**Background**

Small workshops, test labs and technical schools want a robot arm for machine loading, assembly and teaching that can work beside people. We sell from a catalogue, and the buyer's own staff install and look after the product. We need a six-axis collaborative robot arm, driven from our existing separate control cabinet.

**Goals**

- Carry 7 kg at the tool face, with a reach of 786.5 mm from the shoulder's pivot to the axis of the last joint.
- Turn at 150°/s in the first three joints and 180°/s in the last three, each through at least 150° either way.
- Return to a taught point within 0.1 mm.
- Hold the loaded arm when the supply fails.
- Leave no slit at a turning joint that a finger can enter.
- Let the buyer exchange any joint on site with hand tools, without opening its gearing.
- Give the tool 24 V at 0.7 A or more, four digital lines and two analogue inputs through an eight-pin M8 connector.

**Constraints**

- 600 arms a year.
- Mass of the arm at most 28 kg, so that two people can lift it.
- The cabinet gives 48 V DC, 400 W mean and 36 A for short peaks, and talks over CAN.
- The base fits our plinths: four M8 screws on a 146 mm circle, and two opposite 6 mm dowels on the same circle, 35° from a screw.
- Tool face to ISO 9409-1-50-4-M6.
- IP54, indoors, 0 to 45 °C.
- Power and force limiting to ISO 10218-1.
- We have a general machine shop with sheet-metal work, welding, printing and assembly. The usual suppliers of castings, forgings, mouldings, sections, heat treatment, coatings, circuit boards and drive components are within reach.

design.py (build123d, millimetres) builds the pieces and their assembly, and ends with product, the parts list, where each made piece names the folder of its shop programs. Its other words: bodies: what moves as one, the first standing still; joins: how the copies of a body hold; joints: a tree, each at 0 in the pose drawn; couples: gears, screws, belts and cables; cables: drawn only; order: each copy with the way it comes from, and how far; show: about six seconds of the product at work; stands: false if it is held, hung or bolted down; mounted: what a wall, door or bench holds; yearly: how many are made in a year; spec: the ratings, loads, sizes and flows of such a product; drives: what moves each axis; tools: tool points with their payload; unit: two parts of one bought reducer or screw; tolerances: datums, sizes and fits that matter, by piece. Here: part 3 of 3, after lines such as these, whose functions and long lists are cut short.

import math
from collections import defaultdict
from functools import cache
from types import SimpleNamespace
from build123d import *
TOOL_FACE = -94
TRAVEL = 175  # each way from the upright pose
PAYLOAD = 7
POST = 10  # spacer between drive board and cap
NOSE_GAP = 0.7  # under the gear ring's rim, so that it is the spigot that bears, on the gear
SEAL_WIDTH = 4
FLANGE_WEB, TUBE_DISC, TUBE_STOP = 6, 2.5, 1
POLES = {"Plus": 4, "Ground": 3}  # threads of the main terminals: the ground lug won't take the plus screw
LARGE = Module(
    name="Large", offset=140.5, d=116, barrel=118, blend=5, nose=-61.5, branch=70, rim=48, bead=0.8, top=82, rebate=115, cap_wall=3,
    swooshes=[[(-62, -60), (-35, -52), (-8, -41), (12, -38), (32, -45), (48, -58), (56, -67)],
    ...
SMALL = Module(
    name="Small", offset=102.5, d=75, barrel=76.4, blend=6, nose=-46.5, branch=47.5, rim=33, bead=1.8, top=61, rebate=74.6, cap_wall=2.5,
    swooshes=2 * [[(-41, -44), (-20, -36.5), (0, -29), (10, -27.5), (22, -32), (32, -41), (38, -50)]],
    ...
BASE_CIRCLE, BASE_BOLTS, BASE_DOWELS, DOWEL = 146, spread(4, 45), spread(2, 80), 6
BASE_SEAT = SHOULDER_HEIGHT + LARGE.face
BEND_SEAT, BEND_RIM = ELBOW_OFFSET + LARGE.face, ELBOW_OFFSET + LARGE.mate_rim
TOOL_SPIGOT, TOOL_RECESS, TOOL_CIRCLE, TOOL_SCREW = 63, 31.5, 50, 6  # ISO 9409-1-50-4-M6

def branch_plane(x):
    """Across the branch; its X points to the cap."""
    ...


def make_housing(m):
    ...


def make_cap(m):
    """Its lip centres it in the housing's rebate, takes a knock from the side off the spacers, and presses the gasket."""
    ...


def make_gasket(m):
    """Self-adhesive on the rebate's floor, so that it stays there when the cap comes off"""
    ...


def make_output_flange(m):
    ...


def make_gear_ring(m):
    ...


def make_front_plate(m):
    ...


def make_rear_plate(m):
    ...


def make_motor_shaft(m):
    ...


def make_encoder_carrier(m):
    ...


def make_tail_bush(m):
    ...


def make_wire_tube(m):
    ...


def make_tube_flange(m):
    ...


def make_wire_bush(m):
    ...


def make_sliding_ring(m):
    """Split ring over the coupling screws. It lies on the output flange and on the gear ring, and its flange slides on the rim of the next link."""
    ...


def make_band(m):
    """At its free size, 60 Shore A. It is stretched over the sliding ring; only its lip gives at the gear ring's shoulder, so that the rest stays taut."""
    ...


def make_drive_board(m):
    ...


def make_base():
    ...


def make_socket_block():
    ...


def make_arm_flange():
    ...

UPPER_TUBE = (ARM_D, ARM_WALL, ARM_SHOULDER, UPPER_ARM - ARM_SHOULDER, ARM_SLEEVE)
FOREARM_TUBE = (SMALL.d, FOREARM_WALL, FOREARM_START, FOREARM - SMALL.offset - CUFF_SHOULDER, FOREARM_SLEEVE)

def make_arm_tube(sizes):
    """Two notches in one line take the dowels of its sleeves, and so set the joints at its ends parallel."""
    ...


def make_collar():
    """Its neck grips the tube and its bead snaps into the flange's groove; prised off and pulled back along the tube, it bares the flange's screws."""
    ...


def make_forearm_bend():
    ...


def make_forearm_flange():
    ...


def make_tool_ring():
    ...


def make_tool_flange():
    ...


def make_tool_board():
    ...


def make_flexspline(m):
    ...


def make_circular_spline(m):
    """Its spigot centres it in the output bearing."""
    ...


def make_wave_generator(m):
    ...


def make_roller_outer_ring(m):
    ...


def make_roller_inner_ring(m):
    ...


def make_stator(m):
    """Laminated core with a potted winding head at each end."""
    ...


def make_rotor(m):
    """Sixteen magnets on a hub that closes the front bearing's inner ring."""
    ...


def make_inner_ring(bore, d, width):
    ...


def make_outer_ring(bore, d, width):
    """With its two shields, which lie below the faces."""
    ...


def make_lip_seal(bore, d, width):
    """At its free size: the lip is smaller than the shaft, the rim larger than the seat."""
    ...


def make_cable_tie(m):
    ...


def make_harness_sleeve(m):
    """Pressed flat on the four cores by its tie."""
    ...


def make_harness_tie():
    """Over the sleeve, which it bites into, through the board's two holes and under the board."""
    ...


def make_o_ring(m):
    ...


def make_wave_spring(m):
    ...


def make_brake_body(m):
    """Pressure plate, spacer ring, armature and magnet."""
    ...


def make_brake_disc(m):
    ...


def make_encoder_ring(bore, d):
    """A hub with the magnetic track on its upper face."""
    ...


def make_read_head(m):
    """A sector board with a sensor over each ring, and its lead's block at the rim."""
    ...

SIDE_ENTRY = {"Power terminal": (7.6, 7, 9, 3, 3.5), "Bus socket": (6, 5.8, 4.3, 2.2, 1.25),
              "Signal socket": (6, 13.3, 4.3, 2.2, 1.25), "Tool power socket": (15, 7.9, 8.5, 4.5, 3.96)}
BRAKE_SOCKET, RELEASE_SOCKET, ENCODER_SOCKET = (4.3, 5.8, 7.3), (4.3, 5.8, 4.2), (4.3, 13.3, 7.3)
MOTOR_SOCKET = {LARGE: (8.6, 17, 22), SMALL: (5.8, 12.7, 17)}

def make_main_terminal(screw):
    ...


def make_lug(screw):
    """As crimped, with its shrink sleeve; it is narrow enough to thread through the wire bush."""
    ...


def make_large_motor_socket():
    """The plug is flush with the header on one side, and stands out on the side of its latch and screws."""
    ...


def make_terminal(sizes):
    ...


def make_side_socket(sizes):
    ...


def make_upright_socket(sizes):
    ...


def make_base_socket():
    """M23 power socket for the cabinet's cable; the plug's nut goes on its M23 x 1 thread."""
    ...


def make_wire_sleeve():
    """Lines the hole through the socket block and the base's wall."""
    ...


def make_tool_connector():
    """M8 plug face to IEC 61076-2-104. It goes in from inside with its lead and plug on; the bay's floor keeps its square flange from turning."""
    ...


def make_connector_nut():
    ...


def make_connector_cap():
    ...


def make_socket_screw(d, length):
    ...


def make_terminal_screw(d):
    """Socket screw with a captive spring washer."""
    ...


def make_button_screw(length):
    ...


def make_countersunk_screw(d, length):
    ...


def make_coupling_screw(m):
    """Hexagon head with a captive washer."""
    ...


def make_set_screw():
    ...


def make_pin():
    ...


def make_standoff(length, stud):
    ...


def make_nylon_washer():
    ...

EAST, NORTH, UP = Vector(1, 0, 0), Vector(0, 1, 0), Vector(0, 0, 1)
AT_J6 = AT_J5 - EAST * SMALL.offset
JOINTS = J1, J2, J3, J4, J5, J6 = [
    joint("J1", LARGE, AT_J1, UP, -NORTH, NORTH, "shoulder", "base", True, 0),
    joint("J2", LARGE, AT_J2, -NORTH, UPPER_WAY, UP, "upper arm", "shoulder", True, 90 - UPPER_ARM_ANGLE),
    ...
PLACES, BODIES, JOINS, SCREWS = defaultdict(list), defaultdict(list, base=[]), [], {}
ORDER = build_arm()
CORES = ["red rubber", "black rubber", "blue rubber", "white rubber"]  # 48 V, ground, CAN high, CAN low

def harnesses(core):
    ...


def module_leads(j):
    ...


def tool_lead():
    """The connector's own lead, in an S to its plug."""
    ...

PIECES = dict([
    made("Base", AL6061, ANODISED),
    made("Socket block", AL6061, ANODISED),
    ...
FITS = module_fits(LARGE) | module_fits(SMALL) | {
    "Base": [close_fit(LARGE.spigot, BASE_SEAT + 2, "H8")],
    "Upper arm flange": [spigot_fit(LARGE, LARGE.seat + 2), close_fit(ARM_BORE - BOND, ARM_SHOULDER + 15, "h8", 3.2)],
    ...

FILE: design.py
def lengths(datum, *faces):
    """The face on which a piece seats, as (diameter, z), and the faces that are held from it, as (diameter, z, plus or minus)."""
    point = lambda d, z: [-d / 2, 0, z]
    return {"datums": [point(*datum)], "features": [{"at": point(d, z), "place": band} for d, z, band in faces]}


def module_lengths(m):
    """The lengths that clamp the gear, squeeze the band, and keep the encoder rings within their setting room."""
    tube_wall = (m.tube[1] + m.tail_bearing[0]) / 2
    chains = {
        "housing": lengths((m.stator_d + 4, m.front_shoulder), (m.mouth + 2, m.nose, 0.1), (m.rear_bore + 4, m.rear_shoulder, 0.1)),
        "front plate": lengths((m.stator_d + 4, m.front_shoulder), (m.gear_d - 2, m.gear_back, 0.05), (m.front_bearing[1] - 2, m.front_bearing_z, 0.05)),
        "rear plate": lengths((m.rear_bore + 4, m.rear_shoulder), (m.brake_d - 4, m.plate_top, 0.05)),
        "gear ring": lengths((m.roller_circle + 4, m.gear_front), (m.d - 2, m.nose - NOSE_GAP, 0.05), (m.d - 2, m.ring_shoulder, 0.05)),
        "output flange": lengths((m.spline_d - 2, m.spline_face), (m.disc_d - 2, m.face + TUBE_DISC, 0.05), (m.coupling_circle, m.face, 0.05)),
        "tube flange": lengths((m.disc_d - 3, m.face + TUBE_DISC), (m.tube[0] - 1, m.tube_front, 0.05)),
        "wire tube": lengths((m.tube[0] - 1.3, m.tube_front), (m.tail_bearing[0] + 0.3, m.tube_step, 0.1), (tube_wall, m.tube_end, 0.1)),
        "motor shaft": lengths((m.front_bearing[0] + 0.8, m.front_bearing_z), (m.ring_seat + 0.2, m.shaft_step, 0.1), (m.shaft_bore + 1, m.shaft_end, 0.1)),
        "encoder carrier": lengths((m.brake_d - 4, m.brake_top), (m.output_ring, m.tail_bearing_z, 0.05), (m.brake_d - 4, m.carrier_top, 0.05)),
    }
    return {f"{m.name} {piece}": chain for piece, chain in chains.items()}


def socket_depth(seat):
    """From the seat of a large coupling to the rim on which the sliding ring runs."""
    point = lambda r, z: [round(value, 1) for value in (seat * Pos(0, LARGE.spigot / 2 + r, z)).position]
    return {"datums": [point(-1, 0)], "features": [{"at": point(1, LARGE.branch - LARGE.seat), "place": 0.05}]}


LENGTHS = [*module_lengths(LARGE).items(), *module_lengths(SMALL).items(), ("Base", socket_depth(Pos(0, 0, BASE_SEAT))),
           ("Large housing", socket_depth(Location(branch_plane(LARGE.seat)))), ("Forearm bend", socket_depth(Pos(0, 0, BEND_SEAT)))]


def tolerances(piece):
    chains = [chain for name, chain in LENGTHS if name == piece]
    datums = {"datums": [point for chain in chains for point in chain["datums"]]} if chains else {}
    return {"general": "ISO 2768-mK", **datums, "features": FITS[piece] + [face for chain in chains for face in chain["features"]]}


def copies(piece, shape):
    return [place * shape for place in PLACES[piece]]


def screw_copies(d, length):
    return copies(f"Screw M{d}x{length}, thread lock", make_socket_screw(d, length))


if __name__ == "__main__":
    assembly = Compound(children=[
        *copies("Base", make_base()),  # Base
        *copies("Socket block", make_socket_block()),  # Socket block
        *copies("Base socket", make_base_socket()),  # Base socket
        *copies("Wire sleeve", make_wire_sleeve()),  # Wire sleeve
        *copies("Upper arm tube", make_arm_tube(UPPER_TUBE)),  # Upper arm tube
        *copies("Upper arm flange", make_arm_flange()),  # Upper arm flange
        *copies("Upper arm collar", make_collar()),  # Upper arm collar
        *copies("Forearm bend", make_forearm_bend()),  # Forearm bend
        *copies("Forearm tube", make_arm_tube(FOREARM_TUBE)),  # Forearm tube
        *copies("Forearm flange", make_forearm_flange()),  # Forearm flange
        *copies("Forearm ring", make_sliding_ring(SMALL)),  # Forearm ring
        *copies("Forearm band", make_band(SMALL)),  # Forearm band
        *copies("Tool ring", make_tool_ring()),  # Tool ring
        *copies("Tool flange", make_tool_flange()),  # Tool flange
        *copies("Tool board", make_tool_board()),  # Tool board
        *copies("Tool connector", make_tool_connector()),  # Tool connector
        *copies("Connector nut", make_connector_nut()),  # Connector nut
        *copies("Connector cap", make_connector_cap()),  # Connector cap
        *copies("Large housing", make_housing(LARGE)),  # Large housing
        *copies("Large cap", make_cap(LARGE)),  # Large cap
        *copies("Large cap gasket", make_gasket(LARGE)),  # Large cap gasket
        *copies("Large output flange", make_output_flange(LARGE)),  # Large output flange
        *copies("Large gear ring", make_gear_ring(LARGE)),  # Large gear ring
        *copies("Large front plate", make_front_plate(LARGE)),  # Large front plate
        *copies("Large rear plate", make_rear_plate(LARGE)),  # Large rear plate
        *copies("Large motor shaft", make_motor_shaft(LARGE)),  # Large motor shaft
        *copies("Large encoder carrier", make_encoder_carrier(LARGE)),  # Large encoder carrier
        *copies("Large wire tube", make_wire_tube(LARGE)),  # Large wire tube
        *copies("Large tube flange", make_tube_flange(LARGE)),  # Large tube flange
        *copies("Large wire bush", make_wire_bush(LARGE)),  # Large wire bush
        *copies("Large sliding ring", make_sliding_ring(LARGE)),  # Large sliding ring
        *copies("Large sealing band", make_band(LARGE)),  # Large sealing band
        *copies("Large drive board", make_drive_board(LARGE)),  # Large drive board
        *copies("Large flexspline", make_flexspline(LARGE)),  # Large flexspline
        *copies("Large circular spline", make_circular_spline(LARGE)),  # Large circular spline
        *copies("Large wave generator", make_wave_generator(LARGE)),  # Large wave generator
        *copies("Large crossed roller outer ring", make_roller_outer_ring(LARGE)),  # Large crossed roller outer ring
        *copies("Large crossed roller inner ring", make_roller_inner_ring(LARGE)),  # Large crossed roller inner ring
        *copies("Large stator", make_stator(LARGE)),  # Large stator
        *copies("Large rotor", make_rotor(LARGE)),  # Large rotor
        *copies("Large shaft seal", make_lip_seal(*LARGE.seal, SEAL_WIDTH)),  # Large shaft seal
        *copies("Large tube seal", make_lip_seal(LARGE.tube[0], LARGE.cam_bore, LARGE.tube_seal)),  # Large tube seal
        *copies("Large cable tie", make_cable_tie(LARGE)),  # Large cable tie
        *copies("Large O-ring", make_o_ring(LARGE)),  # Large O-ring
        *copies("Large wave spring", make_wave_spring(LARGE)),  # Large wave spring
        *copies("Large brake magnet", make_brake_body(LARGE)),  # Large brake magnet
        *copies("Large brake disc", make_brake_disc(LARGE)),  # Large brake disc
        *copies("Large motor encoder ring", make_encoder_ring(LARGE.ring_seat, LARGE.motor_ring)),  # Large motor encoder ring
        *copies("Large output encoder ring", make_encoder_ring(LARGE.tail_bearing[0], LARGE.output_ring)),  # Large output encoder ring
        *copies("Large encoder read head", make_read_head(LARGE)),  # Large encoder read head
        *copies("Large tail bush", make_tail_bush(LARGE)),  # Large tail bush
        *copies("Large coupling screw", make_coupling_screw(LARGE)),  # Large coupling screw
        *copies("Large front bearing inner ring", make_inner_ring(*LARGE.front_bearing)),  # Large front bearing inner ring
        *copies("Large front bearing outer ring", make_outer_ring(*LARGE.front_bearing)),  # Large front bearing outer ring
        *copies("Large rear bearing inner ring", make_inner_ring(*LARGE.rear_bearing)),  # Large rear bearing inner ring
        *copies("Large rear bearing outer ring", make_outer_ring(*LARGE.rear_bearing)),  # Large rear bearing outer ring
        *copies("Large tail bearing inner ring", make_inner_ring(*LARGE.tail_bearing)),  # Large tail bearing inner ring
        *copies("Large tail bearing outer ring", make_outer_ring(*LARGE.tail_bearing)),  # Large tail bearing outer ring
        *copies("Large harness sleeve", make_harness_sleeve(LARGE)),  # Large harness sleeve
        *copies("Large motor socket", make_large_motor_socket()),  # Large motor socket
        *copies("Small housing", make_housing(SMALL)),  # Small housing
        *copies("Small cap", make_cap(SMALL)),  # Small cap
        *copies("Small cap gasket", make_gasket(SMALL)),  # Small cap gasket
        *copies("Small output flange", make_output_flange(SMALL)),  # Small output flange
        *copies("Small gear ring", make_gear_ring(SMALL)),  # Small gear ring
        *copies("Small front plate", make_front_plate(SMALL)),  # Small front plate
        *copies("Small rear plate", make_rear_plate(SMALL)),  # Small rear plate
        *copies("Small motor shaft", make_motor_shaft(SMALL)),  # Small motor shaft
        *copies("Small encoder carrier", make_encoder_carrier(SMALL)),  # Small encoder carrier
        *copies("Small wire tube", make_wire_tube(SMALL)),  # Small wire tube
        *copies("Small tube flange", make_tube_flange(SMALL)),  # Small tube flange
        *copies("Small wire bush", make_wire_bush(SMALL)),  # Small wire bush
        *copies("Small sliding ring", make_sliding_ring(SMALL)),  # Small sliding ring
        *copies("Small sealing band", make_band(SMALL)),  # Small sealing band
        *copies("Small drive board", make_drive_board(SMALL)),  # Small drive board
        *copies("Small flexspline", make_flexspline(SMALL)),  # Small flexspline
        *copies("Small circular spline", make_circular_spline(SMALL)),  # Small circular spline
        *copies("Small wave generator", make_wave_generator(SMALL)),  # Small wave generator
        *copies("Small crossed roller outer ring", make_roller_outer_ring(SMALL)),  # Small crossed roller outer ring
        *copies("Small crossed roller inner ring", make_roller_inner_ring(SMALL)),  # Small crossed roller inner ring
        *copies("Small stator", make_stator(SMALL)),  # Small stator
        *copies("Small rotor", make_rotor(SMALL)),  # Small rotor
        *copies("Small shaft seal", make_lip_seal(*SMALL.seal, SEAL_WIDTH)),  # Small shaft seal
        *copies("Small tube seal", make_lip_seal(SMALL.tube[0], SMALL.cam_bore, SMALL.tube_seal)),  # Small tube seal
        *copies("Small cable tie", make_cable_tie(SMALL)),  # Small cable tie
        *copies("Small O-ring", make_o_ring(SMALL)),  # Small O-ring
        *copies("Small wave spring", make_wave_spring(SMALL)),  # Small wave spring
        *copies("Small brake magnet", make_brake_body(SMALL)),  # Small brake magnet
        *copies("Small brake disc", make_brake_disc(SMALL)),  # Small brake disc
        *copies("Small motor encoder ring", make_encoder_ring(SMALL.ring_seat, SMALL.motor_ring)),  # Small motor encoder ring

        *copies("Small output encoder ring", make_encoder_ring(SMALL.tail_bearing[0], SMALL.output_ring)),  # Small output encoder ring
        *copies("Small encoder read head", make_read_head(SMALL)),  # Small encoder read head
        *copies("Small tail bush", make_tail_bush(SMALL)),  # Small tail bush
        *copies("Small coupling screw", make_coupling_screw(SMALL)),  # Small coupling screw
        *copies("Small front bearing inner ring", make_inner_ring(*SMALL.front_bearing)),  # Small front bearing inner ring
        *copies("Small front bearing outer ring", make_outer_ring(*SMALL.front_bearing)),  # Small front bearing outer ring
        *copies("Small rear bearing inner ring", make_inner_ring(*SMALL.rear_bearing)),  # Small rear bearing inner ring
        *copies("Small rear bearing outer ring", make_outer_ring(*SMALL.rear_bearing)),  # Small rear bearing outer ring
        *copies("Small tail bearing inner ring", make_inner_ring(*SMALL.tail_bearing)),  # Small tail bearing inner ring
        *copies("Small tail bearing outer ring", make_outer_ring(*SMALL.tail_bearing)),  # Small tail bearing outer ring
        *copies("Small harness sleeve", make_harness_sleeve(SMALL)),  # Small harness sleeve
        *copies("Small motor socket", make_upright_socket(MOTOR_SOCKET[SMALL])),  # Small motor socket
        *copies("Plus terminal", make_main_terminal(POLES["Plus"])),  # Plus terminal
        *copies("Plus lug", make_lug(POLES["Plus"])),  # Plus lug
        *copies("Plus terminal screw", make_terminal_screw(POLES["Plus"])),  # Plus terminal screw
        *copies("Ground terminal", make_main_terminal(POLES["Ground"])),  # Ground terminal
        *copies("Ground lug", make_lug(POLES["Ground"])),  # Ground lug
        *copies("Ground terminal screw", make_terminal_screw(POLES["Ground"])),  # Ground terminal screw
        *copies("Power terminal", make_terminal(SIDE_ENTRY["Power terminal"])),  # Power terminal
        *copies("Bus socket", make_side_socket(SIDE_ENTRY["Bus socket"])),  # Bus socket
        *copies("Signal socket", make_side_socket(SIDE_ENTRY["Signal socket"])),  # Signal socket
        *copies("Tool power socket", make_side_socket(SIDE_ENTRY["Tool power socket"])),  # Tool power socket
        *copies("Brake socket", make_upright_socket(BRAKE_SOCKET)),  # Brake socket
        *copies("Release socket", make_upright_socket(RELEASE_SOCKET)),  # Release socket
        *copies("Encoder socket", make_upright_socket(ENCODER_SOCKET)),  # Encoder socket
        *copies("Harness cable tie", make_harness_tie()),  # Harness cable tie
        *copies("Dowel pin", make_pin()),  # Dowel pin
        *copies("Set screw, thread lock", make_set_screw()),  # Set screw, thread lock
        *copies("Standoff M3x35", make_standoff(LARGE.standoff, 10)),  # Standoff M3x35
        *copies("Standoff M3x30", make_standoff(SMALL.standoff, 10)),  # Standoff M3x30
        *copies("Standoff M3x10", make_standoff(POST, 6)),  # Standoff M3x10
        *copies("Nylon washer", make_nylon_washer()),  # Nylon washer
        *copies("Cap screw", make_socket_screw(3, 8)),  # Cap screw
        *copies("Countersunk screw M2x6", make_countersunk_screw(2, 6)),  # Countersunk screw M2x6
        *copies("Countersunk screw M2x10", make_countersunk_screw(2, 10)),  # Countersunk screw M2x10
        *copies("Countersunk screw M3x6", make_countersunk_screw(3, 6)),  # Countersunk screw M3x6
        *copies("Button screw M3x12, thread lock", make_button_screw(SMALL.cam_screw)),  # Button screw M3x12, thread lock
        *copies("Button screw M3x16, thread lock", make_button_screw(LARGE.cam_screw)),  # Button screw M3x16, thread lock
        *screw_copies(2.5, 6),  # Screw M2.5x6, thread lock
        *screw_copies(3, 6),  # Screw M3x6, thread lock
        *screw_copies(3, 8),  # Screw M3x8, thread lock
        *screw_copies(3, 10),  # Screw M3x10, thread lock
        *screw_copies(3, 20),  # Screw M3x20, thread lock
        *screw_copies(3, 30),  # Screw M3x30, thread lock
        *screw_copies(3, 35),  # Screw M3x35, thread lock
        *screw_copies(3, 40),  # Screw M3x40, thread lock
        *screw_copies(4, 20),  # Screw M4x20, thread lock
        *screw_copies(4, 25),  # Screw M4x25, thread lock
        *screw_copies(4, 35),  # Screw M4x35, thread lock
    ])

product = {
    "name": "Six-axis collaborative robot arm, 7 kg",
    "yearly": 600,
    "pieces": PIECES,
    "bodies": dict(BODIES),
    "joins": JOINS,
    # No hard stops: the controller keeps the ranges, and keeps the wrist off the arm and the shoulder.
    "joints": [
        *[{"name": j.name, "type": "hinge", "on": j.output if j.swapped else j.case, "moves": j.case if j.swapped else j.output,
           "at": (j.frame * Pos(0, 0, j.m.gear_front)).position, "axis": j.axis, "range": [j.zero - TRAVEL, j.zero + TRAVEL]} for j in JOINTS],
        *[{"name": j.rotor, "type": "hinge", "on": j.case, "moves": j.rotor, "at": j.at, "axis": j.axis} for j in JOINTS],
    ],
    "couples": [{"follows": j.rotor, "drive": j.name, "ratio": -j.m.ratio if j.swapped else j.m.ratio, "between": [j.cam, j.spline], "unit": True} for j in JOINTS],
    # Rated is the gear's limit for mean torque.
    "drives": [{"joint": j.name, "by": [j.stator, j.magnets], "rated": j.m.rated, "peak": j.m.peak, "speed": j.m.speed, "brake": True} for j in JOINTS],
    "tools": [{"on": "Tool flange-1", "at": AT_J6 + UP * TOOL_FACE, "payload_kg": PAYLOAD}],
    # Rails
    #   48 V, 8 A mean, 32 A peak: cabinet, base socket, then red and black of 2.5 mm2 with ring lugs on 50 A terminals through J1 to J3.
    #     Each pole takes two of the socket's 28 A contacts, and CAN the other two; the bridges between them are left out
    #     Two large joints at rated torque and full speed take 24 A; the controller plans its moves within the 32 A.
    #     A fast 8 A fuse on J3's board feeds the wrist's cores of 0.75 mm2 through J4 to J6, and a 1 A fuse the tool board.
    #     Cores swapped in a wrist terminal blow that fuse (20 A2s) through the board's suppressor diode, which bears 160 A2s.
    #     The cabinet holds the mains supply, the main fuse and the braking shunt; its cable's screen earths the base through the socket's shell.
    #   12 V 0.8 A (gate drivers, brake) and 3.3 V 0.2 A (controller, CAN, encoders): made on each drive board, and only while the rail is over 41 V.
    #   24 V 0.8 A (tool; current limited, and switched off when shorted) and 3.3 V: each made from 48 V on the tool board.
    # Loads of each joint, all on its own drive board
    #   Motor: three phase wires to the motor socket and a six-transistor bridge; 15 A at peak torque in large joints, 3.2 A in small ones.
    #   Brake: two wires to the brake socket, between 12 V and a low-side switch; its springs close it without power.
    #     A 24 V clamp empties the coil in a third of its time constant, so that the loaded arm sinks only 1 to 2 mm when the supply fails.
    #     With the cap off, a 12 V hand pack on the release socket lifts it with the drives dead, so that a propped arm is moved by hand.
    #   Motor and output encoder: one eight-core lead from the read head to the encoder socket.
    # Bus: blue and white CAN pair from socket to socket, terminated on the tool board, whose lead goes to the tool connector.
    # Tool connector: 24 V, ground, two digital inputs, two digital outputs, and two analogue inputs of 0 to 10 V.
    #   On the tool board 22 and 10 kohm divide each analogue input to 3.1 V, and a diode clamps it to the 3.3 V rail.
    # Stop: the pendant's button halts the drives and opens the cabinet's two contactors, whose break contacts put the shunt across the arm's rail.
    #   Under 41 V each board's 12 V goes off without software, which stops the gate drivers and drops the brake though the motor still turns.
    "cables": [*[wire for core in range(len(CORES)) for wire in harnesses(core)], *[wire for j in JOINTS for wire in module_leads(j)], tool_lead()],
    "order": ORDER,  # each harness is threaded as its coupling closes, and connected before the caps go on; these steps are left out
    "show": [
        {"move": {"J1": 35, "J2": 55, "J3": -10, "J4": 45, "J5": 0, "J6": 0}, "seconds": 1.3},
        {"move": {"J1": 35, "J2": 75, "J3": 15, "J4": 90, "J5": 0, "J6": -90}, "seconds": 0.9},
        {"move": {"J1": 35, "J2": 55, "J3": -10, "J4": 45, "J5": 0, "J6": -90}, "seconds": 0.7},
        {"move": {"J1": 100, "J2": 40, "J3": -20, "J4": 20, "J5": -80, "J6": 90}, "seconds": 1.5},
        {"move": {"J1": 165, "J2": 80, "J3": 5, "J4": 85, "J5": 0, "J6": 90}, "seconds": 1.2},
        {"move": {"J1": 0, "J2": 0, "J3": 0, "J4": 0, "J5": 0, "J6": 0}, "seconds": 1.8},
    ],
    "tolerances": {piece: tolerances(piece) for piece in FITS},
    "stands": False,
    "mounted": ["Base-1"],
    # Behind the bands, IP54 rests on the output bearings' seals, the cap gaskets and screws, and the clamped machined faces.
    # Those of circular spline, gear ring, tube flange and tool ring, and the tool connector's thread, take a sealant that is no piece
    "spec": {"grams": 25400, "volts": 48, "watts": 400, "ip": 54, "celsius": [0, 45], "mates": [["Tool flange-1", f"PCD {TOOL_CIRCLE}"], ["Base-1", f"PCD {BASE_CIRCLE}"]]},
}
